**Background**
A small engineering firm has a senior engineer who now works from another city. She needs to move about the office and workshop on her own, see people and parts, and be seen and heard. The firm wants a telepresence robot on a wheeled base: a video-call station that she drives over the internet. One is built a year, and the firm's own technicians look after it.

**Goals**
- Drive at 0.45 m/s or more and turn round in a passage 750 mm wide.
- Carry the camera's lens at least 0.9 m above the floor. Turn it 70° to each side, 50° down and 25° up.
- Run on 12 V, at 35 W on average, for 3 hours. The call goes on while it charges, but it can't drive off on the charger's lead.
- Make no steady noise when standing, since the microphones are on board.
- Have a stop control at least 0.8 m up that halts all motion and leaves the call running.

**Constraints**
- At most 400 mm wide, 400 mm long, 1.15 m high and 10 kg.
- Dry indoor floors: wood, tile and short-pile carpet, with one wheel's footing up to 4 mm high, and square 12 mm door sills from a standstill.
- It returns upright from a lean of 20° in any direction.
- It survives 200 N from a hand on the middle of the base's front half, a 100 N knock at 700 mm, a 100 N palm on the stop control and a 12 N side pull at the camera.
- The firm supplies a 12 V touch monitor (207 × 156 × 30 mm, 0.57 kg, VESA 75) and a USB webcam with microphones (76 × 27 × 26 mm, 1/4-20 thread).
- No leads hang where they catch. Battery, boards and leads can be changed with the upright in place.
- Cost matters moderately: a middle-priced machine.
- The maker is a small metal workshop. It makes no moulds or press tools for one robot, and one person assembles it with hand tools.

The designer's answer:

**What the brief adds up to**

A lens at 0.9 m on a base under 400 mm square makes a tall, light machine. I plan for 9.5 kg, or 93 N, with the battery on the floor plate and 0.9 kg of ballast under it. I estimate the centre of mass at 173 mm high and 23 mm ahead of the box's middle. The lean of 20° and the 12 mm sill then fix the wheels, and the four hand loads fix the plates and the upright.

**Standing up when the power is cut**

Two wheels and a balancing controller would be narrow and turn freely, but the stop control must cut the drives, and then it would fall over. So it stands on four wheels.

The driven wheels are in front, 325 mm apart, with the rear axle 245 mm behind. The centre of mass lies 143 mm ahead of the rear axle, so the front wheels carry 143/245 = 58%. The first tipping angle is forward, about the front axle 62.5 mm up: atan(102/110.5), just over 42°.

With a track of 285 mm and no ballast, 83 × 0.1425/1.0 = 12 N at the camera would start to tip it sideways, and the brief asks for just that pull. So the wheels stand 22 mm clear of the box, and a 6 mm steel plate is screwed under the floor plate. It now takes 93 × 0.1625/1.0 = 15 N.

**Rear wheels that must slide sideways**

Swivel castors are the usual answer. A 50 mm castor with the rear load of 39 N needs 39 × tan 59° = 65 N to climb a 12 mm sill, and a 125 mm wheel needs 28 N. But a 125 mm castor has to swivel under the box, which lifts the battery by 100 mm. Roller wheels would fit, but they cost more and their rollers pick up carpet fibre.

I use plain 125 mm wheels with a turned polyethylene (HDPE) tread that slips sideways. With a friction of 0.2, turning takes 39 × 0.2 × 0.245 = 1.9 N m. The tread's shoulders are ramped and the aluminium rims stand 5 mm back from it, so that it rides over pile.

**Four wheels on an uneven floor**

A rigid frame would rock. One drive wheel could be left with 58% − 50% = 8% of the weight, about 7 N, and would spin. So each rear wheel sits on a 70 mm swing arm inside the side channel. Its axle is screwed into the arm with threadlocker, so that it can't turn loose.

A spring of about 40 N acts at half the arm's length. With the wheel's own weight, the wheel gives way at about 23 N. It normally carries 19 N, so the arm's foot stays on the channel and the upright doesn't sway on a flat floor. Travel is 4.9 mm. At full travel the lighter drive wheel still has about 20 N. With rubber at 0.6, that gives 20 × 0.6 × 0.325 = 3.9 N m to turn with, against the 1.9 needed.

**Drive wheels**

Turning needs 1.9/0.325 = 5.8 N at each wheel, or 0.36 N m. A 131:1 gearmotor gives 1.1 N m rated and 4.4 N m stalled, and 83 rpm on a 125 mm wheel is 0.54 m/s.

A hand leaning on the deck puts about 100 N on a front wheel. I don't hang that on the gearbox shaft. A hub runs in two 6901 bearings in a milled mount, so the shaft gives torque only. The outer bearing sees 100 × 60/14 = 430 N, of a static rating near 1.4 kN. The hub is 7075, because its D bore sees about 355 MPa at stall and 6061 would yield.

**The box**

A tray folded from one sheet needs fewer screws, but its bends would set the wheel axes. I use two lengths of 65 × 20 × 3 channel, with the axle holes and the seats for the mounts milled in one set-up. Floor, deck and end walls are 3 mm laser-cut plate, which needs no tooling.

Under 200 N, a 100 mm wide strip of deck over the 205 mm between flanges sees 68 MPa and sags 2.3 mm. The battery strap is 4.5 mm below.

**An upright with its leads inside**

An open channel would be easier to wire. But a 10 N push at the monitor's edge would twist a 30 × 25 × 2 channel by several degrees, and a closed tube of that size by less than 0.1°. So it is a tube, with three windows in its back for the plugs.

The weakest section is beside the foot window, at the upper bolts. The 100 N knock puts 62 N m there, about 100 MPa in 6061 that yields near 240. Four M5 screws and a dowel hold the tube to a cross channel between floor and deck.

**The head**

A 3 mm plate in 5052 carries monitor, speaker and stop button. Its shelf is bent back, so the button stands behind the monitor's top edge, inside the wheels' track: a palm pressing straight down on it can't tip the robot.

A fixed wide-angle camera would avoid two drives, but the firm's webcam sees only ahead. Two small servos turn it. Tilted 60° down, it needs 0.083 × 9.81 × 0.038 × sin 60° = 0.03 N m, against 0.1 rated. A brass bush carries the bracket's free side.

**Power, heat and wiring**

A 12.8 V, 12 Ah lithium iron phosphate pack holds 154 Wh, or 4.4 hours at 35 W. The charger gives 5 A and the running robot takes 2.7 A. Its plug closes a third contact that locks the drives out.

A fan would be heard, so the computer's processor faces down onto a 6 mm plate on the floor, and the frame sheds its 20 W. The deck may run about 20 K over the room, an estimate to be tested.

The stop button drops a latch that cuts all four drives. Releasing it starts nothing.

**Building one, and getting back in**

Plates are laser-cut, channels and tube sawn and milled, round pieces turned, and the speaker case is printed in nylon powder.

The ballast is screwed to the floor plate first, from above. Screws from below go in while the box is empty. Boards, upright, battery, front deck and head follow, then the leads, plugs first, and last the rear hatch. Five screws free the hatch over boards and plugs. The front deck slides off forward round the upright and frees the battery. Motor screws are reached through holes behind the front wheels.

**Verdicts**

- Size: met. 375 mm over the rear axles, 370 mm long over the tyres, 1,017 mm high with the camera level.
- Turning in 750 mm: met. The farthest point is 352 mm from the turning centre, a 704 mm circle.
- Mass: 9.5 kg by estimate, without the lead cover; to be weighed with it against the 10 allowed.
- Speed: met. 0.54 m/s unloaded; at 0.45 each motor still gives 4.4 × (1 − 0.45/0.54) = 0.7 N m, twice what turning takes.
- Lens height and camera angles: met. 1.0 m; 80° each way, 60° down, 30° up.
- 12 V, 35 W, 3 hours: met by calculation; run time to be tested.
- Charging during a call: met, 5 A against 2.7. The lock on the drives isn't shown until its circuit is drawn and tested.
- Noise: no fan or disk. Any hum from the servos is to be tested.
- Stop control: met in height, its top at 913 mm. Its latch is to cut the power of all four drives and leave the computer on; there is no brake, so how far the robot coasts is to be tested.
- Footing 4 mm high: met, 4.9 mm of travel.
- Floors: turning on wood and tile is met by calculation. Carpet is to be tested, and a deep rug will hold the rear tyres.
- 12 mm sill from a standstill: missed until the front tread's grip is shown. The front tyres need a grip of 0.73 to climb it. The push also shifts 62.5/245 = 26% of itself from front to rear load, so the rear wheels need about 35 N, and the drives a grip of 35/(54 − 0.26 × 35) = 0.78 to give it. With the rear axle 30 mm further forward that would be more than 1. Rubber at 0.6 would push only about 28 N, so the front wheels have a soft tread of 40 Shore A, its grip to be tested. Under 0.78, larger wheels are needed; 155 mm, the most that the length allows, still takes about 0.70. A straight run-up brings 1.4 J, against 0.5 J to lift the rear; to be tested.
- Lean of 20°: met by estimate, 42°; to be tested.
- Hand: met, 68 MPa against 240. On the rear hatch the same hand would tip the robot back only from 93 × 143/200 = 66 mm behind the rear axle, and the hatch ends at 40. With the axle 30 mm further forward it would end at 70.
- Knock: the tube holds, at 100 MPa; its bracket is to be tested. A lasting push of more than 93 × 102/700 = 13.6 N at that height tips the robot, against about 12 N without the ballast. To tip about the front axle, its centre of mass must rise √(102² + 110.5²) − 110.5 = 40 mm. That takes 93 × 0.040 = 3.7 J, and I estimate its inertia about the front wheels' footing at 1.3 kg m². So it stands 100 N for only √(2 × 1.3 × 3.7)/(86 × 0.7) = 0.05 s, and a longer knock tips it. Whether it stays up is to be tested before its release. The firm must say how long its knock lasts: past 0.05 s the wheelbase or ballast must grow. The turning circle leaves 26 mm for that, and the mass 0.5 kg less the lead cover.
- Palm: met, about 40 MPa against 160 in 5052.
- Side pull at the camera: the yoke sees up to 12 × 54/5 = 130 MPa beside the servo's window, under the same 160, but the pan servo's own bearing takes 12 N × 75 mm = 0.9 N m; to be tested. Panned aside, the camera puts 12 × 0.038 = 0.46 N m on the tilt servo, which stalls at 0.29: its splined horn can't slip, so its gears must be shown to stand it, or a slip clutch be added. The robot starts to tip at 15 N, a quarter more than the pull.
- Monitor and webcam: met, by VESA 75 and the tripod thread.
- Leads: met up to the head, inside the tube; missed behind it, where the slack loops can still catch. A cover behind the head must enclose them, and the camera's moving leads must be tied to its yoke, with no more slack than pan and tilt take up.
- Service with the upright in place: met as drawn. The drive tray and power board pass the side channels by 0.5 mm, and the computer board passes the upright's grommet by 1 mm; to be tried.
- Workshop and hand tools: no piece needs a mould or press tool. Clinch nuts and bearings need pressing in; a hand press is to be tried on scrap.
- Cost: not costed; parts and hours are to be priced before release.

One danger remains. If the upright catches a table edge in reverse, 13 N at 720 mm lifts the rear wheels, and the drives can push harder than that. A tilt sensor cuts them at 8° and reverse is held to 0.2 m/s; both are to be tested.

Not yet in the model that follows:

- Lead cover and the new path of the camera's leads. The cover's fixings, clear of the stop button and the monitor's plugs, and the length of lead that pan and tilt take up are to be worked out. They hold up its release, as a caught lead can pull the robot over.
- The power board's remaining parts and its circuit, and the microcontroller's program. They are only described; stop, charging lock and tilt cut-out depend on them, so they must be drawn, written and tested first.

design.py (build123d, millimetres) builds the pieces and their assembly, and ends with product, the parts list, where each made piece names the folder of its shop programs. Its other words: bodies: what moves as one, the first standing still; joins: how the copies of a body hold; joints: a tree, each at 0 in the pose drawn; flexible: thin and springy; stops: copies that meet at the end of a range; rolls: how it runs on the floor; springs: their two ends; cables: drawn only; order: each copy with the way it comes from, and how far; show: about six seconds of the product at work; along: threaded on before the wire is fixed; yearly: how many are made in a year; spec: the ratings, loads, sizes and flows of such a product; drives: what moves each axis; tools: tool points with their payload. Part 1 of 3:

FILE: design.py
"""Telepresence robot: a four-wheeled box, a fixed mast, and a head with monitor, speaker and pan-tilt webcam. It faces -y."""
import math

from build123d import *


# Screw threads
PITCH = {2: 0.4, 3: 0.5, 4: 0.7, 5: 0.8, 6: 1, 8: 1.25}
CLEAR = {2: 2.4, 3: 3.4, 4: 4.5, 5: 5.5, 8: 9}
CLINCH_HOLE = {3: 4.2, 4: 5.4, 5: 6.4}  # for self-clinching nuts and standoffs
SINK = 2.24  # ISO 10642 head, in diameters
POINT = 140  # drill point
EDGE = 0.5  # lead-in chamfers
EDGE_BREAK = 0.3  # on the cut edges of floor, deck, hatch and side channels, which a hand meets
BEARING_GRIP = 0.01  # outer rings in their seats
SHEET_T, STRAP_T = 2, 1.5  # bent with an inside radius of one thickness

# Base box
BOX_W, BOX_L, GROUND_GAP, PLATE = 245, 320, 27, 3
CHANNEL_H, CHANNEL_LEG, CHANNEL_T = 65, 20, 3
FLOOR_Z = GROUND_GAP + PLATE
DECK_Z = FLOOR_Z + CHANNEL_H
TOP_Z = DECK_Z + PLATE
WALL_X = BOX_W / 2 - CHANNEL_T
END_INSET, END_PLAY, CORNER_R = 1, 0.4, 2
END_Y = BOX_L / 2 - END_INSET - PLATE
BAR = 12  # square bar of posts and cleats
INSIDE_H = CHANNEL_H - 2 * CHANNEL_T  # as extruded, within 0.7
LEG_SEAT_H, LEG_SEAT_R, LEG_SEAT_LEDGE = 60, 7, 0.3  # the legs are milled where posts and motor mounts slide in; the cutter stays off the back
POST_PLAY, POST_EDGE = 0.1, 1.5  # their chamfer clears the ledge that it leaves
POST_X, POST_Y, POST_L = WALL_X - BAR / 2, END_Y - BAR / 2, LEG_SEAT_H - POST_PLAY
POST_SCREW_Z, POST_THREAD = 10, 12
CLEAT_L, CLEAT_SCREW_X = 28, 8
CLEAT_Z = (CHANNEL_H - BAR) / 2
RAIL_BOLT_Y = (-55, 85)
SEAM_Y, SEAM_GAP, SEAM_R = 18, 0.4, 1  # the deck parts behind the mast: its rear half is a hatch over fuses, plugs and boards
VENT_W, VENT_PITCH = 4, 10
FLOOR_VENT_AT, FLOOR_VENT_L, FLOOR_VENTS = (-56, 117), 30, 7
WALL_VENT_X, WALL_VENT_L, WALL_VENTS = -60, 40, 8

# Wheels
WHEEL_D, WHEEL_W, WHEEL_X = 125, 35, 145  # the wheels stand clear of the box, for a track that a pull at the camera doesn't tip
AXLE_Z, FRONT_Y, REAR_Y = WHEEL_D / 2, -125, 120
CORE_D, CORE_RIM, CORE_WEB, CORE_HUB_D, CORE_RIBS, CORE_SINK, TREAD_R = 105, 3, 4, 26, 6, 3, 2.5
HEX_AF, HEX_PLAY = 12.7, 0.15  # 1/2 inch hexagon bore

# Drive: 37D gearmotor face, six M3 on a 31 circle
MOTOR_D, MOTOR_OFFSET, MOTOR_PCD = 37, -7, 31  # its body lies ahead of its shaft, which lets the battery come close to the drive axle
GEARBOX_L, CAN_D, CAN_L, ENCODER_L = 26.5, 34.5, 30.5, 15.5
MOTOR_L = GEARBOX_L + CAN_L + ENCODER_L
BOSS_D, BOSS_L, SHAFT_D, SHAFT_L, SHAFT_FLAT, SHAFT_PLAY = 12, 6, 6, 21.5, 2.5, 0.03
MOTOR_HOLES = [(MOTOR_OFFSET + MOTOR_PCD / 2 * math.cos(math.radians(a)), MOTOR_PCD / 2 * math.sin(math.radians(a))) for a in (90, 150, 210, 270, 330, 30)]
MOTOR_SCREWS = MOTOR_HOLES[:4]
MOTOR_FUSE_W, MOTOR_FUSE_T = 11, 3
DRIVE_BEARING = (12, 24, 6, 15.8)  # 6901: bore, outside, width, inner ring
DRIVE_SPACER_L, INNER_SPACER, OUTER_SPACER = 8, (15, 12.2), (23.8, 21)  # between the two bearings: outside and bore
DRIVE_SEAT_L = 2 * DRIVE_BEARING[2] + DRIVE_SPACER_L
MOUNT_FRONT, MOUNT_REAR, MOUNT_T, MOUNT_R = -END_Y - FRONT_Y, 16, 29, 2  # the mount is also the box's front corner post
MOUNT_SCREWS, MOUNT_THREAD = [(u, v) for u in (-17, 10) for v in (-23, 23)], 9
MOUNT_PILOT_D, MOUNT_RELIEF_D, MOUNT_SEAT, MOUNT_COUNTERBORE = 12.1, 20, 7, 6
HUB_HOLE_D = 21  # in the channel, which keeps the bearings in
KEY_HOLE_D = 6.5  # in the channel, over each motor screw
MOTOR_X = WALL_X - MOUNT_T
HUB_X = MOTOR_X + BOSS_L + 0.5
HUB_SEAT, HUB_COLLAR, HUB_HEX, HUB_L = WALL_X - HUB_X, WALL_X + 1.5 - HUB_X, WHEEL_X + CORE_SINK - HUB_X, WHEEL_X + WHEEL_W - 0.5 - HUB_X
HUB_JOURNAL_D, HUB_SHOULDER_D, HUB_D, HUB_BORE_L, HUB_MOUTH_D, HUB_THREAD = 12.01, 15, 18, 16, 7.5, 16
SNAP_RING_D, SNAP_RING_T, SNAP_RING_GAP, GROOVE_D, GROOVE_W = 14.1, 1, 2, 11.5, 1.1  # SW 12 snap ring and its groove
GROOVE_AT = HUB_SEAT - DRIVE_SEAT_L
CAP_D, CAP_T, CAP_EDGE = 24, 6, 2

# Swing arm: inside the channel, it carries the rear axle. A spring holds its foot on the lower leg, so the robot stands rigid on a flat floor;
# on an uneven one the higher rear wheel gives way, and both drive wheels stay loaded
ARM_L, ARM_T, ARM_H, ARM_SWING = 70, 14, 16, 4
ARM_BOSS_D, ARM_FOOT_W, ARM_R = 20, 6, 5
ARM_BUSH_BORE, ARM_BUSH_D, ARM_BUSH_FLANGE_D, ARM_BUSH_FLANGE, ARM_BUSH_GRIP = 10, 12, 18, 1, 0.04  # ISO 3547 flanged bush
ARM_PIN_D, ARM_PIN_L, ARM_PIN_HEAD_D, ARM_PIN_HEAD, ARM_PIN_THREAD = 9.9, ARM_BUSH_FLANGE + ARM_T + 0.2, 14, 1.5, 11  # it keeps its play when the bush is pressed in and swells
ARM_FACE, ARM_Y, ARM_TRAVEL = WALL_X - ARM_BUSH_FLANGE, REAR_Y - ARM_L, round(ARM_L * math.sin(math.radians(ARM_SWING)), 1)
ARM_X = ARM_FACE - ARM_T / 2
SPRING_WIRE, SPRING_D, SPRING_COILS, SPRING_FREE = 1.2, 11, 9, 41.5  # 40 N as fitted: the wheel lifts at 23 N, a fifth over its load
SPRING_Y, SPRING_SEAT_D, SPRING_SEAT = RAIL_BOLT_Y[1], 11.5, 4  # from a pocket in the arm up round the hatch's nut
SPRING_Z = AXLE_Z + ARM_H / 2 - SPRING_SEAT
SPRING_L = DECK_Z - CHANNEL_T - SPRING_Z

# Rear wheel and its stub axle
WHEEL_BEARING = (8, 22, 7, 12.5)  # 608
RIM_D, TYRE_RAMP_W, TYRE_RAMP_H = 115, 7, 4  # rims and shoulders stand back from the tread, so that it rides over a carpet's pile
SPOKES, SPOKE_W, RIM_WINDOW_D, RIM_WINDOW_BORE, RIM_WINDOW_R = 3, 10, 104, 38, 7
SPIGOT_D, REAR_HUB_BORE, RIM_PCD, RIM_THREAD, TYRE_GRIP = 30, 19, 88, 9, 0.08
SPIGOT_PLAY, BEARING_SINK, SEAT_FLOAT = 0.3, 3, 0.05  # the spacer, not the seats, sets the bearings apart
SEAT_L = BEARING_SINK + WHEEL_BEARING[2] + SEAT_FLOAT
SPACER_D, SPACER_BORE, SPACER_L = 12, 8.2, WHEEL_W - 2 * (BEARING_SINK + WHEEL_BEARING[2])
AXLE_D, AXLE_COLLAR_D, AXLE_FLATS, AXLE_SHOULDER_D = 7.99, 16, 13, 12
AXLE_SHANK_D, AXLE_SHANK_L, AXLE_SLOT_W = 12, 5, 13  # its shank runs in a slot of the channel, whose upper end stops the swing
AXLE_STUD, AXLE_TIP, AXLE_RELIEF = ARM_T, 11, 2  # M8 in the swing arm, M6 outside the wheel
AXLE_NECKS = {8: 6.2, 6: 4.6}  # thread reliefs
AXLE_SEAT = WHEEL_X + BEARING_SINK - ARM_FACE
AXLE_COLLAR, AXLE_END = AXLE_SEAT - 1, AXLE_SEAT + WHEEL_W - 2 * BEARING_SINK - 0.4

# Mast
MAST_W, MAST_FRONT, MAST_TOP = 30, -15, 910
MAST_D, MAST_T, MAST_PLAY = 25, 2, 0.3  # a tube, with the leads inside
MAST_Y, MAST_BACK, MAST_L = MAST_FRONT + MAST_D / 2, MAST_FRONT + MAST_D, MAST_TOP - FLOOR_Z
BRACKET_L, BRACKET_HOLE_Y = 180, 11.5  # a length of the side channel's stock, across the box between floor and deck
BRACKET_BOLT_X, BRACKET_DECK_X, BRACKET_KEY_D = (-80, -20, 20, 80), (-35, 35), 8
MAST_BOLTS = [(x, z) for x in (-6.5, 6.5) for z in (-23, 14)]  # from the bracket's middle; their low heads lie in the tube, under the plugs' way
PILOT_D, PILOT_L, PILOT_SEAT_D, PILOT_HOLE = 4, 8, 3.98, 4.2  # a dowel in the bracket locates the mast
PORT_W, PORT_H, PORT_R, MAST_PORT_Z = 24, 36, 4.5, (71, 765, 865)  # windows in the mast's back, which pass the leads' plugs
SERVO_NOTCH_W, SERVO_NOTCH_H, FOOT_NOTCH_H = 16, 15, 16
GROMMET_T, GROMMET_LAP, GROMMET_LIP, GROMMET_SLIT = 2, 3, 1.5, 1

# Head
MONITOR_W, MONITOR_H, MONITOR_Z, SCREEN_W, SCREEN_H = 207, 156, 830, 181, 132
MONITOR_D, BEZEL_D, MONITOR_WALL, PANEL_T = 30, 12, 2, 6
HEAD_Y = MAST_FRONT - PLATE
VESA = 75  # VESA 75, four M4
HEAD_W, HEAD_STEM_W, HEAD_FOOT_Z, HEAD_R = 95, 56, 730, 6
HEAD_SCREWS = [(x, z) for x in (-6, 6) for z in MAST_PORT_Z[1:]]  # their nuts go in through the mast's windows, and leave 18 of its bore to the plugs
STOP_X, STOP_Y, STOP_Z, STOP_HOLE = -76, 5, 896, 16.2  # the stop button faces up behind the monitor's top edge
SHELF_W, SHELF_EDGE, SHELF_R, SHELF_ARM_H = 36, 16, 4, 30  # its shelf is bent back from the head plate
MONITOR_PORT_X, MONITOR_PORTS = 66, {"power": 800, "touch": 822, "video": 846}
SPEAKER_W, SPEAKER_H, SPEAKER_R, CHIN_W, CHIN_H = 145, 40, 8, 88, 8
SPEAKER_D, SPEAKER_WALL, SPEAKER_EDGE, SHELL_WALL, LIP_PLAY, LIP_T = 30, 2, 4, 2.5, 0.5, 1.5
SPEAKER_Z = MONITOR_Z - MONITOR_H / 2 - 0.5 - SPEAKER_H / 2
DRIVER_X, DRIVER_DROP, DRIVER_D, CONE_D, DUST_CAP_D = 46, 2, 28, 24, 9
SPEAKER_SCREWS, SPEAKER_HANGERS = [(-64, 11), (64, 11)], [(-22, 8), (22, 8)]
AMPLIFIER_AT, AMPLIFIER_SCREWS, SPEAKER_PORT = (0, -9), [(-10, 0), (20, 0)], (-24, -9)

# Pan and tilt: 29 x 13 x 30 servos, lug holes 35.5 apart
SERVO_W, SERVO_L, SERVO_NOSE, SERVO_BELOW, SERVO_ABOVE = 13, 29, 7, 20, 10
LUG_T, LUG_L, LUG_PITCH = 2.5, 40, 35.5
SERVO_MID = SERVO_L / 2 - SERVO_NOSE
SERVO_SCREWS = [(0, SERVO_MID + s * LUG_PITCH / 2) for s in (-1, 1)]
WINDOW_W, WINDOW_L, WINDOW_R = SERVO_W + 1, SERVO_L + 1, 2.5
SERVO_LEAD, SERVO_GLAND_D, SERVO_GLAND_L, LEAD_NOTCH_D = (-SERVO_W / 2, 16, -17), 3, 2, 5  # where its lead leaves, and the notch that passes it
HORN_D, HORN_T, HORN_FACE, HORN_PCD = 20, 3, 15, 14
SPLINE_D, SPLINE_ROOT_D, SPLINE_TEETH, SPLINE_PLAY, SPLINE_TOP, HORN_SINK = 5, 4.5, 25, 0.02, 12.4, 1.6
MAST_CAP_W, MAST_CAP_T, MAST_CAP_R = 42, 8, 3
SERVO_THREAD = 5
MAST_CAP_L, MAST_CAP_SHIFT, PLUG_L, CAP_SCREW_Y, CAP_SCREW_DROP = 50, 7.5, 12, (-5, 5), 6
PLUG_PLAY, PLUG_R = 0.8, 1.5  # the tube's bore is raw, within 0.5: the screws draw the cap's plug against its right wall only
PAN_Z = MAST_TOP + MAST_CAP_T
YOKE_Z, TILT_Z = PAN_Z + HORN_FACE, 966
YOKE_W, YOKE_R, YOKE_CROWN, IDLER_CROWN = 24, 7, 14, 6
CRADLE_X, CRADLE_W, CRADLE_RISE = 23, 22, 18
TILT_LUG_X, YOKE_BACK = CRADLE_X - HORN_FACE, 1 - CRADLE_X
BUSH_D, BUSH_L, BUSH_FLANGE_D, BUSH_FLANGE, BUSH_BORE, BUSH_EDGE, PIVOT_D = 5.95, 3.8, 9, 1, 3.1, 0.2, 6
CAMERA_W, CAMERA_H, CAMERA_D, CAMERA_R, CAMERA_FOOT, LENS_D = 76, 27, 26, 7, 4, 14
CAMERA_Z = TILT_Z + CRADLE_RISE + SHEET_T
TRIPOD_D, TRIPOD_CLEAR, TRIPOD_DEPTH = 6.35, 6.6, 6  # 1/4-20 tripod socket, ISO 1222: the screw enters 4.5 at most

# Switch bar on the deck
SWITCH_X0, SWITCH_X1, SWITCH_Y, SWITCH_W, SWITCH_H, SWITCH_R = -121, -17, -4, 20, 14, 8
TOGGLE_X, LAMP_X, GUARD_PITCH, GUARD_T, GUARD_R, GUARD_H = -84, -37, 22, 6, 19, 24
TOGGLE_SEAT, TOGGLE_PANEL, TOGGLE_SEAT_D, TOGGLE_ROOM = 7, 3, 12, (10, 15, 2.5)  # the lever ends under the guards' tops, and throws fore and aft between them
LAMP_SEAT, LAMP_ROOM_D, SWITCH_SCREW_X, GUARD_SCREW_Y, SWITCH_THREAD = 9, 10, (-60, -25), 14.5, 7
TOGGLE_HOLE, LAMP_HOLE, GROMMET_HOLE, GUARD_PLAY = 6.2, 5.1, 6.5, 0.4
GUARD_X = [TOGGLE_X + s * GUARD_PITCH / 2 for s in (-1, 1)]
ANTENNA_AT, ANTENNA_D, ANTENNA_H, ANTENNA_HOLE = (-62, 146), 20, 8, 8.2
JACK_AT, JACK_HOLE, RADIO_ANTENNA_AT = (54, 83), 16.2, (86, 82)  # x, z in the rear wall
JACK_D, JACK_FLANGE_D, JACK_FRONT, JACK_THREAD, JACK_BACK = 16, 19, 7, 8, 13  # GX16 panel socket

# Inside the base
BATTERY_L, BATTERY_W, BATTERY_H, BATTERY_Y = 166, 74, 55, -74
PAD_L, PAD_W, PAD_T, PAD_FITTED = 150, 56, 3, 2  # one under the pack, one over it
STRAP_W, STRAP_X, STRAP_END = 40, BATTERY_L / 2 + 1, 101.5
STRAP_H = 2 * PAD_FITTED + BATTERY_H
STRAP_SCREWS = [(x, y) for x in (-95, 95) for y in (-11, 11)]
BLOCK_X, BLOCK_L, BLOCK_T = 52, 30, 10  # rubber stops before and behind the pack
BLOCK_W = MAST_FRONT - CHANNEL_T - BATTERY_Y - BATTERY_W / 2
BALLAST_W, BALLAST_L, BALLAST_T, BALLAST_Y, BALLAST_HOLE = 176, 110, 6, -26, 9.5  # steel under the floor plate, with holes round the nuts there
BALLAST_SCREWS = [(x, y) for x in (-50, 50) for y in (-65, 5)]
STANDOFF, RISER, PCB_T = 12, 18, 1.6
BOARD_Z = GROUND_GAP + STANDOFF
UPPER_Z, TRAY_Z = BOARD_Z + RISER, BOARD_Z + PCB_T + RISER
COMPUTER_X, COMPUTER_Y, PORT_Z = (-101, 4), (13, 143), BOARD_Z + 8
TRAY_POSTS = [(x, y) for x in (-97, -16) for y in (17, 95)]
COMPUTER_REAR_POSTS = [(x, 139) for x in (-97, -16)]
COMPUTER_PORTS = {"supply": 24, "control": 40, "video": 80, "touch": 97, "camera": 113, "sound": 129}  # the head's four come out past the drive and its plug
DRIVE_SOCKETS, DRIVE_SOCKET_H, WIRELESS_AT = {"data": (-24, 112), "power": (-24, 130)}, 9, (-66, 118)  # behind the tray, where a finger reaches them
# There is no fan: the processor lies under its board, and a solid plate on thermal paste carries its heat into the floor plate and the frame
PROCESSOR_AT, PROCESSOR_W, PROCESSOR_T = (-56.5, 56), 30, 2
COOLER_W, COOLER_T, COOLER_SCREWS, GAP_PAD_T = 60, 6, [(x, y) for x in (-22, 22) for y in (-22, 22)], 1.5
TRAY_AT, TRAY_W, TRAY_L = (-50, 56), 104, 86
SSD_L, SSD_W, SSD_T = 100, 70, 7
SSD_SCREWS = [(x, y) for x in (-40.6, 36) for y in (-30.85, 30.85)]  # SFF-8201 bottom holes
SATA_Y, SATA_W, SATA_H, SATA_DEPTH, SATA_BODY = -8, 42, 4.5, 5, 7  # SATA, 7 data and 15 power contacts
# Arduino Mega 2560 R3, along and across the board from its corner at the supply socket
MEGA_CORNER, MEGA_W, MEGA_L = (90, 38), 53.3, 101.6
MEGA_HOLES = [(14, 2.5), (66, 35.6), (96.5, 2.5), (15.2, 50.8), (66, 7.6), (90.2, 50.8)]  # the first three take screws: the headers leave their heads room
PIN_PITCH, PIN_W, PIN_L, SHIELD_PINS, STRIP_H, STRIP_GAP = 2.54, 0.64, 6, 8, 8.5, 0.4
SHIELD_STRIPS = {"power": (36.83, 2.54), "analogue": (59.69, 2.54), "digital": (54.61, 50.8), "serial": (77.47, 50.8)}  # the power board plugs into these
SPARE_STRIPS = [(82.55, 2.54, 8, 1), (30.23, 50.8, 10, 1), (95.25, 29.21, 2, 18)]  # middle, and pins along and across
MEGA_PORT, MEGA_PORT_H = (MEGA_CORNER[0] - 38, MEGA_CORNER[1] - 6), 11
POWER_AT, POWER_W, POWER_L, POWER_R, PCB_HOLE = (65, 94), 74, 120, 3, 3.2
POWER_HOLES = [(x, y) for x in (-32.5, 32.5) for y in (-42, 40)]  # its posts stand beside the microcontroller
SOCKETS = {"battery": (18, -50), "drive": (-4, -51.5), "computer": (-22, -50), "switch": (-24, -33), "lamp": (-32, -21), "monitor": (-32, -10),
           "pan": (-32, 2), "tilt": (-32, 14), "stop": (-32, 26), "charge": (1.4, 5.5), "serial": (31, -28), "left encoder": (31, -12), "right encoder": (31, 4)}
RADIO_AT, RADIO_ROWS = (13, 42), 22
SENSOR_AT, SENSOR_W, SENSOR_L, SENSOR_PINS = (-14, 26.5), 15.5, 20.5, 8  # the middle of its row of pins
DRIVER_BOARD_AT, DRIVER_BOARD_W, DRIVER_BOARD_L = (79.5, 6), 45, 40
DRIVER_SCREWS, DRIVER_BOARD_T, DRIVER_BOARD_H = [(x, y) for x in (-19, 19) for y in (-16, 16)], 4, 13
REGULATOR_X, REGULATOR_SIZE, REGULATOR_SCREWS = 32, (26, 48, 18), [(0, -18), (0, 18)]  # on the mast bracket's back
USB, USB_B, HDMI, BARREL = (12, 4.5), (7.3, 8), (14, 4.5), (5.5,)
TONGUE, PLUG_BODY, PLUG_NECK, PLUG_GRIP = 9, 14, 12, 0.04


def on_mega(along, across):
    return MEGA_CORNER[0] - across, MEGA_CORNER[1] + along


SIDES = (-1, 1)
POSTS = [(sx * POST_X, sy * POST_Y) for sx in SIDES for sy in SIDES]
RAIL_BOLTS = [(s * ARM_X, y) for s in SIDES for y in RAIL_BOLT_Y]
BRACKET_BOLTS, BRACKET_DECK_BOLTS = ([(x, MAST_FRONT - BRACKET_HOLE_Y) for x in row] for row in (BRACKET_BOLT_X, BRACKET_DECK_X))
HATCH_BOLTS = [(x, y) for x, y in RAIL_BOLTS if y > SEAM_Y]
FRONT_POSTS, REAR_POSTS = POSTS[::2], POSTS[1::2]
CLEATS = [(0, -POST_Y), (0, POST_Y)]
CLINCHES = [(x, BATTERY_Y + y) for x, y in STRAP_SCREWS]
COOLER_BOLTS, DRIVER_BOLTS, POWER_POSTS = ([(at[0] + x, at[1] + y) for x, y in holes]
                                           for at, holes in ((PROCESSOR_AT, COOLER_SCREWS), (DRIVER_BOARD_AT, DRIVER_SCREWS), (POWER_AT, POWER_HOLES)))
MEGA_POSTS = [on_mega(*hole) for hole in MEGA_HOLES[:3]]
STANDOFFS = TRAY_POSTS + COMPUTER_REAR_POSTS + MEGA_POSTS + POWER_POSTS
FLOOR_CLINCHES = {3: STANDOFFS + COOLER_BOLTS + DRIVER_BOLTS, 4: CLINCHES + BRACKET_BOLTS}
SWITCH_BOLTS = [(x, SWITCH_Y) for x in SWITCH_SCREW_X] + [(x, SWITCH_Y + s * GUARD_SCREW_Y) for x in GUARD_X for s in SIDES]
END_CLEAT_SCREWS = [(s * CLEAT_SCREW_X, v * CLEAT_Z) for v in SIDES for s in SIDES]
VESA_HOLES = [(sx * VESA / 2, sz * VESA / 2) for sx in SIDES for sz in SIDES]
ON, UNDER = (Align.CENTER, Align.CENTER, Align.MIN), (Align.CENTER, Align.CENTER, Align.MAX)
CUT = Mode.SUBTRACT


def ring_of(diameter, count, start=0):
    return [(diameter / 2 * math.cos(a := math.radians(start + 360 * k / count)), diameter / 2 * math.sin(a)) for k in range(count)]


def place(origin, up=(0, 0, 1), across=None):
    """A place whose z points along up and whose x points along across."""
    return Plane(origin, x_dir=across or ((0, 1, 0) if up[0] else (1, 0, 0)), z_dir=up).location


def tap_drill(d):
    return round(d - PITCH[d], 1)


def drilled_depth(d, thread):
    return thread + 3 * PITCH[d]


def point_of(d):
    return d / 2 / math.tan(math.radians(POINT / 2))


def blind_hole(d, depth):
    """A drilled hole with its point, down from the current locations."""
    Cylinder(d / 2, depth, align=UNDER, mode=CUT)
    with Locations((0, 0, -depth)):
        Cone(0, d / 2, point_of(d), align=UNDER, mode=CUT)


def tapped_hole(d, thread):
    Cylinder(d / 2, thread, align=UNDER, mode=CUT)
    blind_hole(tap_drill(d), drilled_depth(d, thread))


def flush_hole(d):
    CounterSinkHole(CLEAR[d] / 2, SINK * d / 2, counter_sink_angle=90)


def tongue_section(size, grip=0):
    """A plug's tongue: round where only a diameter is given."""
    with BuildSketch() as section:
        if len(size) == 1:
            Circle((size[0] + grip) / 2)
        else:
            Rectangle(size[0] + grip, size[1] + grip)
    return section.sketch


def half_section(*points):
    """The section of a turned piece from its (radius, z) corners."""
    with BuildSketch(Plane.XZ) as section:
        Polygon(*points, align=None)
    return section.sketch


# ---------------------------------------------------------------- base box

def rims(plate):
    """The outline's edges on both faces of a plate."""
    return [edge for face in plate.faces().filter_by(Plane.XY) for edge in face.outer_wire().edges()]


def floor_vents():
    with BuildSketch() as vents, Locations(FLOOR_VENT_AT), GridLocations(VENT_PITCH, 0, FLOOR_VENTS, 1):
        SlotOverall(FLOOR_VENT_L, VENT_W, rotation=90)
    return vents.sketch


def floor_outline():
    with BuildSketch() as outline:
        RectangleRounded(BOX_W, BOX_L, CORNER_R)
        with Locations(*POSTS, *RAIL_BOLTS, *BALLAST_SCREWS):
            Circle(CLEAR[4] / 2, mode=CUT)
        with Locations(*CLEATS):
            Circle(CLEAR[3] / 2, mode=CUT)
        for d, points in FLOOR_CLINCHES.items():
            with Locations(*points):
                Circle(CLINCH_HOLE[d] / 2, mode=CUT)
        add(floor_vents(), mode=CUT)
    return outline.sketch


def make_floor_plate():
    with BuildPart() as plate:
        extrude(floor_outline(), amount=PLATE)
        vents = [edge for wire in plate.faces().sort_by(Axis.Z)[0].inner_wires() if len(wire.edges()) > 1 for edge in wire.edges()]
        chamfer(rims(plate) + vents, EDGE_BREAK)
        with Locations(*[(x, y, PLATE) for x, y in BALLAST_SCREWS]):
            flush_hole(4)  # the battery's pad lies over the front two
    return plate.part


def make_ballast_plate():
    """Hangs under the floor plate, z = 0, on screws from above."""
    with BuildPart() as ballast:
        with BuildSketch():
            with Locations((0, BALLAST_Y)):
                RectangleRounded(BALLAST_W, BALLAST_L, CORNER_R)
            with Locations(*BRACKET_BOLTS, *DRIVER_BOLTS[:2]):
                Circle(BALLAST_HOLE / 2, mode=CUT)
            with Locations(*BALLAST_SCREWS):
                Circle(2, mode=CUT)
        extrude(amount=-BALLAST_T)
    return ballast.part


def toggle_room():
    with BuildSketch() as room, Locations((TOGGLE_X, 0)):
        RectangleRounded(*TOGGLE_ROOM)
    return room.sketch


def deck_half(start, end):
    with BuildSketch() as half:
        with Locations((0, (start + end) / 2)):
            Rectangle(BOX_W, abs(end - start))
        for y, r in ((start, SEAM_R), (end, CORNER_R)):
            fillet([v for v in half.vertices() if math.isclose(v.Y, y)], r)
    return half.sketch


DECK_FLUSH = {3: CLEATS[:1], 4: BRACKET_DECK_BOLTS}
HATCH_FLUSH = {3: CLEATS[1:], 4: HATCH_BOLTS}


def deck_outline():
    """Its notch is open to the rear, so it comes off forward with the mast and head in place."""
    with BuildSketch() as outline:
        add(deck_half(SEAM_Y, -BOX_L / 2))
        with Locations(*FRONT_POSTS, *DECK_FLUSH[4]):
            Circle(CLEAR[4] / 2, mode=CUT)
        with Locations(*SWITCH_BOLTS, *DECK_FLUSH[3]):
            Circle(CLEAR[3] / 2, mode=CUT)
        with Locations((0, MAST_FRONT - MAST_PLAY)):
            Rectangle(MAST_W + 2 * MAST_PLAY, 2 * MAST_D, align=(Align.CENTER, Align.MIN), mode=CUT)
        with Locations((0, SWITCH_Y)):
            add(toggle_room(), mode=CUT)
        with Locations((LAMP_X, SWITCH_Y)):
            Circle(GROMMET_HOLE / 2, mode=CUT)
    return outline.sketch


def make_deck_plate():
    with BuildPart() as plate:
        extrude(deck_outline(), amount=PLATE)
        chamfer(rims(plate), EDGE_BREAK)
        for d, points in DECK_FLUSH.items():
            with Locations(*[(x, y, PLATE) for x, y in points]):
                flush_hole(d)
        with Locations(*[place((x, y, 0), (0, 0, -1)) for x, y in SWITCH_BOLTS]):
            flush_hole(3)
    return plate.part


def hatch_outline():
    """Its tongue closes the deck's notch behind the mast."""
    with BuildSketch() as outline:
        add(deck_half(SEAM_Y + SEAM_GAP, BOX_L / 2))
        with Locations((0, MAST_BACK + MAST_PLAY)):
            RectangleRounded(MAST_W + 2 * (MAST_PLAY - SEAM_GAP), MAST_D, SEAM_R, align=(Align.CENTER, Align.MIN))
        with Locations(*REAR_POSTS, *HATCH_FLUSH[4]):
            Circle(CLEAR[4] / 2, mode=CUT)
        with Locations(*HATCH_FLUSH[3]):
            Circle(CLEAR[3] / 2, mode=CUT)
        with Locations(ANTENNA_AT):
            Circle(ANTENNA_HOLE / 2, mode=CUT)
    return outline.sketch


def make_deck_hatch():
    with BuildPart() as hatch:
        extrude(hatch_outline(), amount=PLATE)
        chamfer(rims(hatch), EDGE_BREAK)
        for d, points in HATCH_FLUSH.items():
            with Locations(*[(x, y, PLATE) for x, y in points]):
                flush_hole(d)
    return hatch.part


CHANNEL_MOUNT_HOLES, CHANNEL_KEY_HOLES = ([(FRONT_Y + u, v) for u, v in screws] for screws in (MOUNT_SCREWS, MOTOR_SCREWS))
CHANNEL_FLUSH_HOLES = [(ARM_Y, 0), *[(POST_Y, v * POST_SCREW_Z) for v in SIDES]]
CHANNEL_LEG_HOLES = {CLEAR[4]: [(s * POST_Y, BOX_W / 2 - POST_X) for s in SIDES], CLINCH_HOLE[4]: [(y, BOX_W / 2 - ARM_X) for y in RAIL_BOLT_Y]}


def channel_section(width, leg, wall):
    with BuildSketch(Plane.YZ) as section:
        Rectangle(width, leg, align=(Align.CENTER, Align.MIN))
        with Locations((0, wall)):
            Rectangle(width - 2 * wall, leg, align=(Align.CENTER, Align.MIN), mode=CUT)
    return section.sketch


def leg_seats():
    """From each end of the channel: past the motor mount, and past the rear post and the swing arm's foot."""
    with BuildSketch() as seats:
        for s, inner in ((-1, FRONT_Y + MOUNT_REAR), (1, REAR_Y - ARM_FOOT_W)):
            with Locations(((inner + s * BOX_L / 2) / 2, 0)):
                RectangleRounded(BOX_L / 2 - s * inner + 2 * LEG_SEAT_R, LEG_SEAT_H, LEG_SEAT_R)
    return seats.sketch


def axle_slot():
    with BuildSketch() as slot, Locations((REAR_Y, 0)):
        SlotOverall(AXLE_SHANK_D + 2 * ARM_TRAVEL, AXLE_SLOT_W, rotation=90)
    return slot.sketch


def make_side_channel():
    """Along x, its back on z = 0. The holes are the same above and below, so one piece serves both sides."""
    with BuildPart() as channel:
        extrude(channel_section(CHANNEL_H, CHANNEL_LEG, CHANNEL_T), amount=BOX_L / 2, both=True)
        chamfer(channel.edges().group_by(Axis.Z)[0], EDGE_BREAK)
        extrude(Plane.XY.offset(CHANNEL_T + LEG_SEAT_LEDGE) * leg_seats(), amount=CHANNEL_LEG, mode=CUT)
        extrude(axle_slot(), amount=CHANNEL_T, mode=CUT)
        with Locations((FRONT_Y, 0)):
            Hole(HUB_HOLE_D / 2)
        with Locations(*CHANNEL_MOUNT_HOLES):
            Hole(CLEAR[4] / 2)
        with Locations(*CHANNEL_KEY_HOLES):
            Hole(KEY_HOLE_D / 2)
        with Locations(*[place((x, y, 0), (0, 0, -1)) for x, y in CHANNEL_FLUSH_HOLES]):
            flush_hole(4)  # the wheels pass close by
        for d, holes in CHANNEL_LEG_HOLES.items():
            with Locations(*[place((x, 0, z), (0, 1, 0)) for x, z in holes]):
                Hole(d / 2)
    return channel.part


def end_wall_outline():
    """Fits between the channels, notched for their legs."""
    with BuildSketch() as outline:
        Rectangle(2 * (WALL_X - END_PLAY), INSIDE_H - 2 * END_PLAY)
        Rectangle(BOX_W - 2 * (CHANNEL_LEG + END_PLAY), CHANNEL_H - 2 * END_PLAY)
        with GridLocations(2 * POST_X, 0, 2, 1):
            Circle(CLEAR[4] / 2, mode=CUT)
        with Locations(*END_CLEAT_SCREWS):
            Circle(CLEAR[3] / 2, mode=CUT)
    return outline.sketch


def make_front_wall():
    with BuildPart() as wall:
        extrude(end_wall_outline(), amount=PLATE)
    return wall.part


def make_rear_wall():
    with BuildPart() as wall:
        with BuildSketch():
            add(end_wall_outline())
            for (x, z), d in ((JACK_AT, JACK_HOLE), (RADIO_ANTENNA_AT, ANTENNA_HOLE)):
                with Locations((x, z - AXLE_Z)):
                    Circle(d / 2, mode=CUT)
            with Locations((WALL_VENT_X, 0)), GridLocations(VENT_PITCH, 0, WALL_VENTS, 1):
                SlotOverall(WALL_VENT_L, VENT_W, rotation=90, mode=CUT)
        extrude(amount=PLATE)
    return wall.part


def make_corner_post():
    with BuildPart() as post:
        Box(BAR, BAR, POST_L)
        chamfer(post.edges().filter_by(Plane.XY), POST_EDGE)
        with Locations(*[place((0, 0, s * POST_L / 2), (0, 0, s)) for s in SIDES]):
            tapped_hole(4, POST_THREAD)
        with Locations(place((0, 0, 0), (0, 1, 0)), *[place((0, 0, s * POST_SCREW_Z), (1, 0, 0)) for s in SIDES]):
            Hole(2)
    return post.part


def make_cleat():
    with BuildPart() as cleat:
        Box(CLEAT_L, BAR, BAR)
        with Locations(place((0, 0, 0)), *[place((s * CLEAT_SCREW_X, 0, 0), (0, 1, 0)) for s in SIDES]):
            Hole(1.5)
    return cleat.part


# ---------------------------------------------------------------- drive wheels

def mount_outline():
    with BuildSketch() as outline:
        with Locations((MOUNT_FRONT, 0)):
            RectangleRounded(MOUNT_REAR - MOUNT_FRONT, POST_L, MOUNT_R, align=(Align.MIN, Align.CENTER))
    return outline.sketch


MOUNT_EDGE_HOLES = [*[((-POST_Y - FRONT_Y, s * POST_L / 2, POST_X - MOTOR_X), (0, s, 0), POST_THREAD) for s in SIDES],
                    ((MOUNT_FRONT, 0, POST_X - MOTOR_X), (-1, 0, 0), MOUNT_THREAD)]  # for deck, floor and front wall


def make_motor_mount():
    """The gearmotor's face lies on z = 0; the bearings go in from above."""
    seat = (DRIVE_BEARING[1] - BEARING_GRIP) / 2
    with BuildPart() as mount:
        extrude(mount_outline(), amount=MOUNT_T)
        chamfer(mount.edges().group_by(Axis.Z)[-1], POST_EDGE)
        Hole(MOUNT_PILOT_D / 2)
        with Locations((0, 0, MOUNT_T)):
            Hole(MOUNT_RELIEF_D / 2, MOUNT_T - BOSS_L)
            Hole(seat, DRIVE_SEAT_L)
            Cone(seat, seat + EDGE, EDGE, align=UNDER, mode=CUT)
            with Locations(*MOTOR_SCREWS):
                CounterBoreHole(CLEAR[3] / 2, MOUNT_COUNTERBORE / 2, MOUNT_T - MOUNT_SEAT)
            with Locations(*MOUNT_SCREWS):
                tapped_hole(4, MOUNT_THREAD)
        for at, way, depth in MOUNT_EDGE_HOLES:
            with Locations(place(at, way)):
                tapped_hole(4, depth)
        Cone(MOUNT_PILOT_D / 2 + EDGE, MOUNT_PILOT_D / 2, EDGE, align=ON, mode=CUT)
    return mount.part


def hub_hexagon():
    with BuildSketch() as hexagon:
        RegularPolygon((HEX_AF - HEX_PLAY) / 2, 6, major_radius=False)
    return hexagon.sketch


def shaft_section():
    """The gearmotor's D shaft."""
    with BuildSketch() as section:
        Circle(SHAFT_D / 2)
        with Locations((-SHAFT_FLAT, 0)):
            Rectangle(SHAFT_D, SHAFT_D, align=(Align.MAX, Align.CENTER), mode=CUT)
    return section.sketch


def make_drive_hub():
    """It runs in two bearings of its own, so the gearmotor's shaft in the broached D bore carries torque only."""
    journal, groove, shoulder, collar = HUB_JOURNAL_D / 2, GROOVE_D / 2, HUB_SHOULDER_D / 2, HUB_D / 2
    with BuildPart() as hub:
        revolve(half_section((0, 0), (journal - EDGE, 0), (journal, EDGE), (journal, GROOVE_AT - GROOVE_W), (groove, GROOVE_AT - GROOVE_W), (groove, GROOVE_AT),
                             (journal, GROOVE_AT), (journal, HUB_SEAT), (shoulder, HUB_SEAT), (shoulder, HUB_COLLAR),
                             (collar, HUB_COLLAR), (collar, HUB_L - collar + HEX_AF / 2 - EDGE), (HEX_AF / 2 - EDGE, HUB_L), (0, HUB_L)), Axis.Z)
        with BuildSketch(Plane.XY.offset(HUB_HEX)):
            Circle(HUB_D)
            add(hub_hexagon(), mode=CUT)
        extrude(amount=WHEEL_W, mode=CUT)
        extrude(shaft_section(), amount=HUB_L, mode=CUT)
        Cone(HUB_MOUTH_D / 2, 0, HUB_MOUTH_D / 2, align=ON, mode=CUT)
        with Locations((0, 0, HUB_L)):
            Cylinder(4, HUB_THREAD, align=UNDER, mode=CUT)
            blind_hole(tap_drill(8), HUB_L - HUB_BORE_L)
    return hub.part


def make_inner_spacer():
    return make_ring(*INNER_SPACER, DRIVE_SPACER_L)


def make_outer_spacer():
    return make_ring(*OUTER_SPACER, DRIVE_SPACER_L)


def make_snap_ring():
    with BuildPart() as ring:
        add(make_ring(SNAP_RING_D, GROOVE_D, SNAP_RING_T))
        Box(SNAP_RING_D, SNAP_RING_GAP, SNAP_RING_T, align=(Align.MIN, Align.CENTER, Align.MIN), mode=CUT)
    return ring.part


def make_hub_cap():
    with BuildPart() as cap:
        Cylinder(CAP_D / 2, CAP_T, align=ON)
        chamfer(cap.edges().sort_by(Axis.Z)[-1], CAP_EDGE)
        with Locations((0, 0, CAP_T)):
            flush_hole(8)
    return cap.part


def make_gearmotor():
    with BuildPart() as motor:
        with Locations((MOTOR_OFFSET, 0, 0)):
            Cylinder(MOTOR_D / 2, GEARBOX_L, align=UNDER)
            Cylinder(CAN_D / 2, GEARBOX_L + CAN_L, align=UNDER)
        Cylinder(BOSS_D / 2, BOSS_L, align=ON)
        with Locations((0, 0, BOSS_L)):
            Hole(SHAFT_D / 2 + 0.02, 2 * BOSS_L + 0.2)
        with Locations(*MOTOR_HOLES):
            Cylinder(1.5, 4.5, align=UNDER, mode=CUT)
    return motor.part


def make_encoder():
    with BuildPart() as cap:
        with Locations((MOTOR_OFFSET, 0, -GEARBOX_L - CAN_L)):
            Cylinder(CAN_D / 2, ENCODER_L, align=UNDER)
        fillet(cap.edges().sort_by(Axis.Z)[0], 2)
    return cap.part


def make_motor_fuse():
    with BuildPart() as fuse:
        with BuildSketch(Plane.XY.offset(-MOTOR_L)), Locations((MOTOR_OFFSET, 0)):
            RectangleRounded(MOTOR_FUSE_W, MOTOR_FUSE_W, 2)
        extrude(amount=-MOTOR_FUSE_T)
    return fuse.part


def make_motor_shaft():
    with BuildPart() as shaft:
        with Locations((0, 0, -BOSS_L)):
            Cylinder((SHAFT_D - SHAFT_PLAY) / 2, BOSS_L + SHAFT_L, align=ON)
        chamfer(shaft.edges().sort_by(Axis.Z)[-1], 0.3)
        with Locations((SHAFT_PLAY / 2 - SHAFT_FLAT, 0, BOSS_L + 1)):
            Box(SHAFT_D, SHAFT_D, SHAFT_L, align=(Align.MAX, Align.CENTER, Align.MIN), mode=CUT)
    return shaft.part


def make_wheel_core():
    with BuildPart() as core:
        Cylinder(CORE_D / 2, WHEEL_W, align=ON)
        with BuildSketch(Plane.XY, Plane.XY.offset((WHEEL_W + CORE_WEB) / 2)):
            Circle(CORE_D / 2 - CORE_RIM)
            Circle(CORE_HUB_D / 2, mode=CUT)
            with PolarLocations(0, CORE_RIBS // 2, angular_range=180):
                Rectangle(CORE_D, CORE_RIM, mode=CUT)
        extrude(amount=(WHEEL_W - CORE_WEB) / 2, mode=CUT)
        Cylinder(CORE_D / 2 - CORE_RIM, CORE_SINK, align=ON, mode=CUT)
        with BuildSketch():
            RegularPolygon(HEX_AF / 2, 6, major_radius=False)
        extrude(amount=WHEEL_W, mode=CUT)
    return core.part


def make_wheel_tread():
    with BuildPart() as tread:
        Cylinder(WHEEL_D / 2, WHEEL_W, align=ON)
        fillet(tread.edges().filter_by(GeomType.CIRCLE), TREAD_R)
        Hole(CORE_D / 2)
    return tread.part


# ---------------------------------------------------------------- rear wheels

def arm_outline():
    with BuildSketch() as outline:
        Circle(ARM_BOSS_D / 2)
        with Locations((ARM_L / 2, 0)):
            SlotCenterToCenter(ARM_L, ARM_H)
        with Locations((ARM_L, -LEG_SEAT_H / 4)):
            SlotOverall(LEG_SEAT_H / 2, ARM_FOOT_W, rotation=90)
        fillet([v for v in outline.vertices() if ARM_H / 4 < abs(v.Y) < ARM_H and not math.isclose(v.X, ARM_L)], ARM_R)
    return outline.sketch


def make_swing_arm():
    """Along x from its pivot, with y up. Both faces are alike, so one piece serves both sides."""
    with BuildPart() as arm:
        extrude(arm_outline(), amount=ARM_T / 2, both=True)
        Hole(ARM_BUSH_D / 2)
        with Locations(*[place((0, 0, s * ARM_T / 2), (0, 0, s)) for s in SIDES]):
            Cone(ARM_BUSH_D / 2, ARM_BUSH_D / 2 + EDGE, EDGE, align=UNDER, mode=CUT)
        with Locations((ARM_L, 0)):
            Hole(4)
        with Locations(place((SPRING_Y - ARM_Y, ARM_H / 2, 0), (0, 1, 0))):
            Cylinder(SPRING_SEAT_D / 2, SPRING_SEAT, align=UNDER, mode=CUT)
    return arm.part


def make_arm_bush():
    """Its flange bears on the channel at z = 0."""
    with BuildPart() as bush:
        Cylinder(ARM_BUSH_FLANGE_D / 2, ARM_BUSH_FLANGE, align=ON)
        Cylinder((ARM_BUSH_D + ARM_BUSH_GRIP) / 2, ARM_BUSH_FLANGE + ARM_T, align=ON)
        Hole(ARM_BUSH_BORE / 2)
    return bush.part


def make_arm_pin():
    """A countersunk screw draws its end against the channel at z = 0; its head keeps the arm on."""
    journal, head, top = ARM_PIN_D / 2, ARM_PIN_HEAD_D / 2, ARM_PIN_L + ARM_PIN_HEAD
    with BuildPart() as pin:
        revolve(half_section((0, 0), (journal - EDGE, 0), (journal, EDGE), (journal, ARM_PIN_L), (head, ARM_PIN_L), (head, top), (0, top)), Axis.Z)
        with Locations(place((0, 0, 0), (0, 0, -1))):
            tapped_hole(4, ARM_PIN_THREAD)
    return pin.part


def make_arm_spring():
    return make_ring(SPRING_D, SPRING_D - 2 * SPRING_WIRE, SPRING_L)


def make_rear_axle():
    """Its shank bears on the swing arm at z = 0."""
    stud, tip, end = 4, 3, AXLE_END + AXLE_TIP
    stud_neck, tip_neck = AXLE_NECKS[8] / 2, AXLE_NECKS[6] / 2
    with BuildPart() as axle:
        revolve(half_section((0, -AXLE_STUD), (stud - 1, -AXLE_STUD), (stud, 1 - AXLE_STUD), (stud, -AXLE_RELIEF), (stud_neck, -AXLE_RELIEF), (stud_neck, 0),
                             (AXLE_SHANK_D / 2, 0), (AXLE_SHANK_D / 2, AXLE_SHANK_L), (AXLE_COLLAR_D / 2, AXLE_SHANK_L),
                             (AXLE_COLLAR_D / 2, AXLE_COLLAR), (AXLE_SHOULDER_D / 2, AXLE_COLLAR), (AXLE_SHOULDER_D / 2, AXLE_SEAT),
                             (AXLE_D / 2, AXLE_SEAT), (AXLE_D / 2, AXLE_END - EDGE), (AXLE_D / 2 - EDGE, AXLE_END), (tip_neck, AXLE_END),
                             (tip_neck, AXLE_END + AXLE_RELIEF), (tip, AXLE_END + AXLE_RELIEF), (tip, end - 0.8), (tip - 0.8, end), (0, end)), Axis.Z)
        with GridLocations(0, AXLE_FLATS + 4, 1, 2):
            Box(AXLE_COLLAR_D, 4, AXLE_COLLAR, align=ON, mode=CUT)
    return axle.part


def wheel_windows():
    with BuildSketch() as windows:
        Circle(RIM_WINDOW_D / 2)
        Circle(RIM_WINDOW_BORE / 2, mode=CUT)
        with PolarLocations(0, SPOKES):
            Rectangle(RIM_WINDOW_D, SPOKE_W, align=(Align.MIN, Align.CENTER), mode=CUT)
        fillet(windows.vertices(), RIM_WINDOW_R)
    return windows.sketch


RIM_SCREWS = ring_of(RIM_PCD, SPOKES)


def make_rear_tyre():
    """Tread, spokes and hub in one piece of slippery polyethylene: it slides sideways when the robot turns."""
    seat, spigot, tread = (WHEEL_BEARING[1] - TYRE_GRIP) / 2, SPIGOT_D / 2, WHEEL_D / 2
    half = [(REAR_HUB_BORE / 2, SEAT_L), (seat, SEAT_L), (seat, EDGE), (seat + EDGE, 0), (spigot - EDGE, 0), (spigot, EDGE), (spigot, PLATE),
            (tread - TYRE_RAMP_H, PLATE), (tread, PLATE + TYRE_RAMP_W)]
    with BuildPart() as tyre:
        revolve(half_section(*half, *[(r, WHEEL_W - z) for r, z in reversed(half)]), Axis.Z)
        extrude(wheel_windows(), amount=WHEEL_W, mode=CUT)
        with Locations(*RIM_SCREWS), Locations(place((0, 0, PLATE), (0, 0, -1)), place((0, 0, WHEEL_W - PLATE))):
            tapped_hole(3, RIM_THREAD)
    return tyre.part


def make_rim_disc():
    with BuildPart() as disc:
        with BuildSketch():
            Circle(RIM_D / 2)
            Circle((SPIGOT_D + SPIGOT_PLAY) / 2, mode=CUT)
            add(wheel_windows(), mode=CUT)
        extrude(amount=PLATE)
        with Locations((0, 0, PLATE)), Locations(*RIM_SCREWS):
            flush_hole(3)
    return disc.part


def make_ring(outside, bore, length):
    with BuildPart() as ring:
        Cylinder(outside / 2, length, align=ON)
        Hole(bore / 2)
    return ring.part


def make_bearing_spacer():
    return make_ring(SPACER_D, SPACER_BORE, SPACER_L)


# ---------------------------------------------------------------- mast

MAST_CAP_HOLES = [(MAST_L - CAP_SCREW_DROP, MAST_D / 2 + y) for y in CAP_SCREW_Y]
MAST_FRONT_HOLES = {CLEAR[5]: [(CHANNEL_H / 2 + z, x) for x, z in MAST_BOLTS], PILOT_HOLE: [(CHANNEL_H / 2, 0)], CLEAR[3]: [(z - FLOOR_Z, x) for x, z in HEAD_SCREWS]}


def mast_openings():
    """In its back: a notch for the lower bolts, three windows for the leads, and a notch for the pan servo."""
    with BuildSketch() as openings:
        RectangleRounded(2 * FOOT_NOTCH_H, PORT_W, PORT_R)
        with Locations(*[(z - FLOOR_Z, 0) for z in MAST_PORT_Z]):
            RectangleRounded(PORT_H, PORT_W, PORT_R)
        with Locations((MAST_L, 0)):
            RectangleRounded(2 * SERVO_NOTCH_H, SERVO_NOTCH_W, PORT_R)
    return openings.sketch


def make_mast():
    """Along x from its foot, its front on z = 0."""
    with BuildPart() as mast:
        with BuildSketch(Plane.YZ), Locations((0, MAST_D / 2)):
            Rectangle(MAST_W, MAST_D)
            Rectangle(MAST_W - 2 * MAST_T, MAST_D - 2 * MAST_T, mode=CUT)
        extrude(amount=MAST_L)
        extrude(Plane.XY.offset(MAST_D) * mast_openings(), amount=-MAST_T, mode=CUT)
        with Locations(*[place((x, MAST_W / 2, z), (0, 1, 0)) for x, z in MAST_CAP_HOLES]):
            Hole(CLEAR[3] / 2, MAST_T)
        for d, holes in MAST_FRONT_HOLES.items():
            with Locations(*holes):
                Cylinder(d / 2, MAST_T, align=ON, mode=CUT)
    return mast.part


BRACKET_BACK_HOLES = {CLINCH_HOLE[5]: MAST_BOLTS, PILOT_SEAT_D: [(0, 0)], CLEAR[3]: [(REGULATOR_X + x, z) for x, z in REGULATOR_SCREWS]}

BRACKET_LEG_HOLES = [(-1, CLEAR[4], BRACKET_BOLT_X), (1, BRACKET_KEY_D, BRACKET_BOLT_X), (1, CLINCH_HOLE[4], BRACKET_DECK_X)]  # lower or upper leg, diameter, places


def make_mast_bracket():
    """Along x, its back on z = 0. The floor bolts go in through its upper leg."""
    with BuildPart() as bracket:
        extrude(channel_section(CHANNEL_H, CHANNEL_LEG, CHANNEL_T), amount=BRACKET_L / 2, both=True)
        for d, holes in BRACKET_BACK_HOLES.items():
            with Locations(*holes):
                Hole(d / 2)
        for s, d, row in BRACKET_LEG_HOLES:
            with Locations(*[place((x, s * CHANNEL_H / 2, BRACKET_HOLE_Y), (0, s, 0)) for x in row]):
                Hole(d / 2, CHANNEL_T)
    return bracket.part


def make_mast_grommet():
    """Keeps the leads off a window's edge; it opens at the slit to go round them."""
    with BuildPart() as grommet:
        with BuildSketch():
            RectangleRounded(PORT_W + 2 * GROMMET_LAP, PORT_H + 2 * GROMMET_LAP, GROMMET_LAP)
            RectangleRounded(PORT_W - 2 * GROMMET_LIP, PORT_H - 2 * GROMMET_LIP, PORT_R - GROMMET_LIP, mode=CUT)
            Rectangle(GROMMET_SLIT, PORT_H, align=(Align.CENTER, Align.MAX), mode=CUT)
        extrude(amount=GROMMET_T)
    return grommet.part


# ---------------------------------------------------------------- monitor and speaker: x to the right, y up, z toward the viewer

SHELF_TOP, SHELF_REACH = STOP_Z - MONITOR_Z, STOP_Y - MAST_FRONT
SHELF_BEND = SHELF_TOP - PLATE - SHELF_R


def head_plate_outline(top=SHELF_BEND):
    """top: how far the tab for the stop button's shelf reaches."""
    with BuildSketch() as outline:
        Rectangle(HEAD_W, HEAD_W)
        Rectangle(HEAD_STEM_W, MONITOR_Z - HEAD_FOOT_Z, align=(Align.CENTER, Align.MAX))
        with Locations((STOP_X - SHELF_W / 2, HEAD_W / 2 - SHELF_ARM_H)):
            Rectangle(HEAD_W, SHELF_ARM_H, align=Align.MIN)
            Rectangle(SHELF_W, top - HEAD_W / 2 + SHELF_ARM_H, align=Align.MIN)
        fillet([v for v in outline.vertices() if not math.isclose(v.Y, SHELF_BEND)], HEAD_R)
        with Locations(*VESA_HOLES):
            Circle(CLEAR[4] / 2, mode=CUT)
        with Locations(*[(x, z - MONITOR_Z) for x, z in HEAD_SCREWS], *[(x, SPEAKER_Z + y - MONITOR_Z) for x, y in SPEAKER_HANGERS]):
            Circle(CLEAR[3] / 2, mode=CUT)
    return outline.sketch


def make_head_plate():
    with BuildPart() as plate:
        extrude(head_plate_outline(), amount=PLATE)
        with BuildSketch(Plane.YZ.offset(STOP_X)), Locations((SHELF_BEND, -SHELF_R)):
            Circle(SHELF_R + PLATE)
            Circle(SHELF_R, mode=CUT)
            Rectangle(SHELF_R + PLATE, SHELF_R + PLATE, align=Align.MIN, mode=Mode.INTERSECT)
        extrude(amount=SHELF_W / 2, both=True)
        with BuildSketch(Plane((STOP_X, SHELF_TOP, -SHELF_REACH), x_dir=(1, 0, 0), z_dir=(0, 1, 0))) as shelf:
            with Locations((0, SHELF_EDGE)):
                Rectangle(SHELF_W, SHELF_EDGE + SHELF_REACH - SHELF_R, align=(Align.CENTER, Align.MAX))
            fillet(shelf.vertices().group_by(Axis.Y)[-1], HEAD_R)
            Circle(STOP_HOLE / 2, mode=CUT)
        extrude(amount=-PLATE)
        with Locations(*[(x, z - MONITOR_Z, PLATE) for x, z in HEAD_SCREWS]):
            flush_hole(3)
    return plate.part


def make_monitor_bezel():
    with BuildPart() as bezel:
        with BuildSketch(Plane.XY.offset(MONITOR_D - BEZEL_D)):
            RectangleRounded(MONITOR_W, MONITOR_H, 3)
        extrude(amount=BEZEL_D)
        fillet(bezel.edges().group_by(Axis.Z)[-1], 2)
        with Locations((0, 0, MONITOR_D - 4)):
            Box(MONITOR_W - 2 * MONITOR_WALL, MONITOR_H - 2 * MONITOR_WALL, BEZEL_D, align=UNDER, mode=CUT)
        with BuildSketch(Plane.XY.offset(MONITOR_D - 4)):
            Rectangle(SCREEN_W, SCREEN_H)
        extrude(amount=4, taper=-25, mode=CUT)
    return bezel.part


def make_monitor_back():
    depth = MONITOR_D - BEZEL_D
    with BuildPart() as back:
        with BuildSketch():
            RectangleRounded(MONITOR_W, MONITOR_H, 3)
        extrude(amount=depth)
        chamfer(back.edges().group_by(Axis.Z)[0], 2.5)
        with Locations((0, 0, MONITOR_WALL + 1)):
            Box(MONITOR_W - 2 * MONITOR_WALL, MONITOR_H - 2 * MONITOR_WALL, depth, align=ON, mode=CUT)
        with Locations(*VESA_HOLES):
            Cylinder(5, 11, align=ON)
            Cylinder(2, 9, align=ON, mode=CUT)
        with Locations((MONITOR_PORT_X, MONITOR_PORTS["touch"] - MONITOR_Z + 2)):
            Box(14, 70, TONGUE + 2, align=ON)
        for size, z in zip((BARREL, USB, HDMI), MONITOR_PORTS.values()):
            extrude(Location((MONITOR_PORT_X, z - MONITOR_Z), 90) * tongue_section(size), amount=TONGUE, mode=CUT)
        with Locations((0, 60)), GridLocations(6, 0, 21, 1):
            Box(2, 16, 2 * MONITOR_WALL, align=ON, mode=CUT)
    return back.part


def make_monitor_panel():
    with BuildPart() as panel:
        with Locations((0, 0, MONITOR_D - 4)):
            Box(SCREEN_W + 12, SCREEN_H + 12, PANEL_T, align=UNDER)
    return panel.part


def make_monitor_board():
    with BuildPart() as board:
        with Locations((18, 0, 11)):
            Box(124, 90, PCB_T, align=ON)
            with Locations((-20, 10), (10, -15)):
                Box(18, 18, 4, align=ON)
    return board.part


def speaker_outline(inset=0):
    with BuildSketch() as outline:
        Rectangle(SPEAKER_W, SPEAKER_H)
        fillet(outline.vertices().group_by(Axis.Y)[0], SPEAKER_R)
        fillet(outline.vertices().group_by(Axis.Y)[-1], SPEAKER_EDGE + 1)
        with BuildLine():
            chin = ThreePointArc((-CHIN_W / 2, -SPEAKER_H / 2), (0, -SPEAKER_H / 2 - CHIN_H), (CHIN_W / 2, -SPEAKER_H / 2))
            Line(chin @ 1, chin @ 0)
        make_face()
        fillet([v for v in outline.vertices() if math.isclose(abs(v.X), CHIN_W / 2)], 20)
        if inset:
            offset(amount=-inset)
    return outline.sketch


def make_speaker_shell():
    """Open at the back, where its cover lies on z = 0 to SPEAKER_WALL."""
    baffle = SPEAKER_D - SPEAKER_WALL
    with BuildPart() as shell:
        extrude(Plane.XY.offset(SPEAKER_WALL) * speaker_outline(), amount=baffle)
        fillet(shell.edges().group_by(Axis.Z)[-1], SPEAKER_EDGE)
        extrude(speaker_outline(SHELL_WALL), amount=baffle, mode=CUT)
        with Locations((0, -DRIVER_DROP, baffle)), GridLocations(2 * DRIVER_X, 0, 2, 1):
            Cylinder(DRIVER_D / 2 + 1.7, 2, align=UNDER)
            Cylinder(DRIVER_D / 2 + 0.2, 2, align=UNDER, mode=CUT)
            Cone(CONE_D / 2, CONE_D / 2 + 1, SPEAKER_WALL, align=ON, mode=CUT)
        with Locations((0, 0, SPEAKER_WALL)), Locations(*SPEAKER_SCREWS, *SPEAKER_HANGERS):
            Cylinder(3.5, baffle - SPEAKER_WALL, align=ON)
            Cylinder(1.15, 11, align=ON, mode=CUT)
    return shell.part
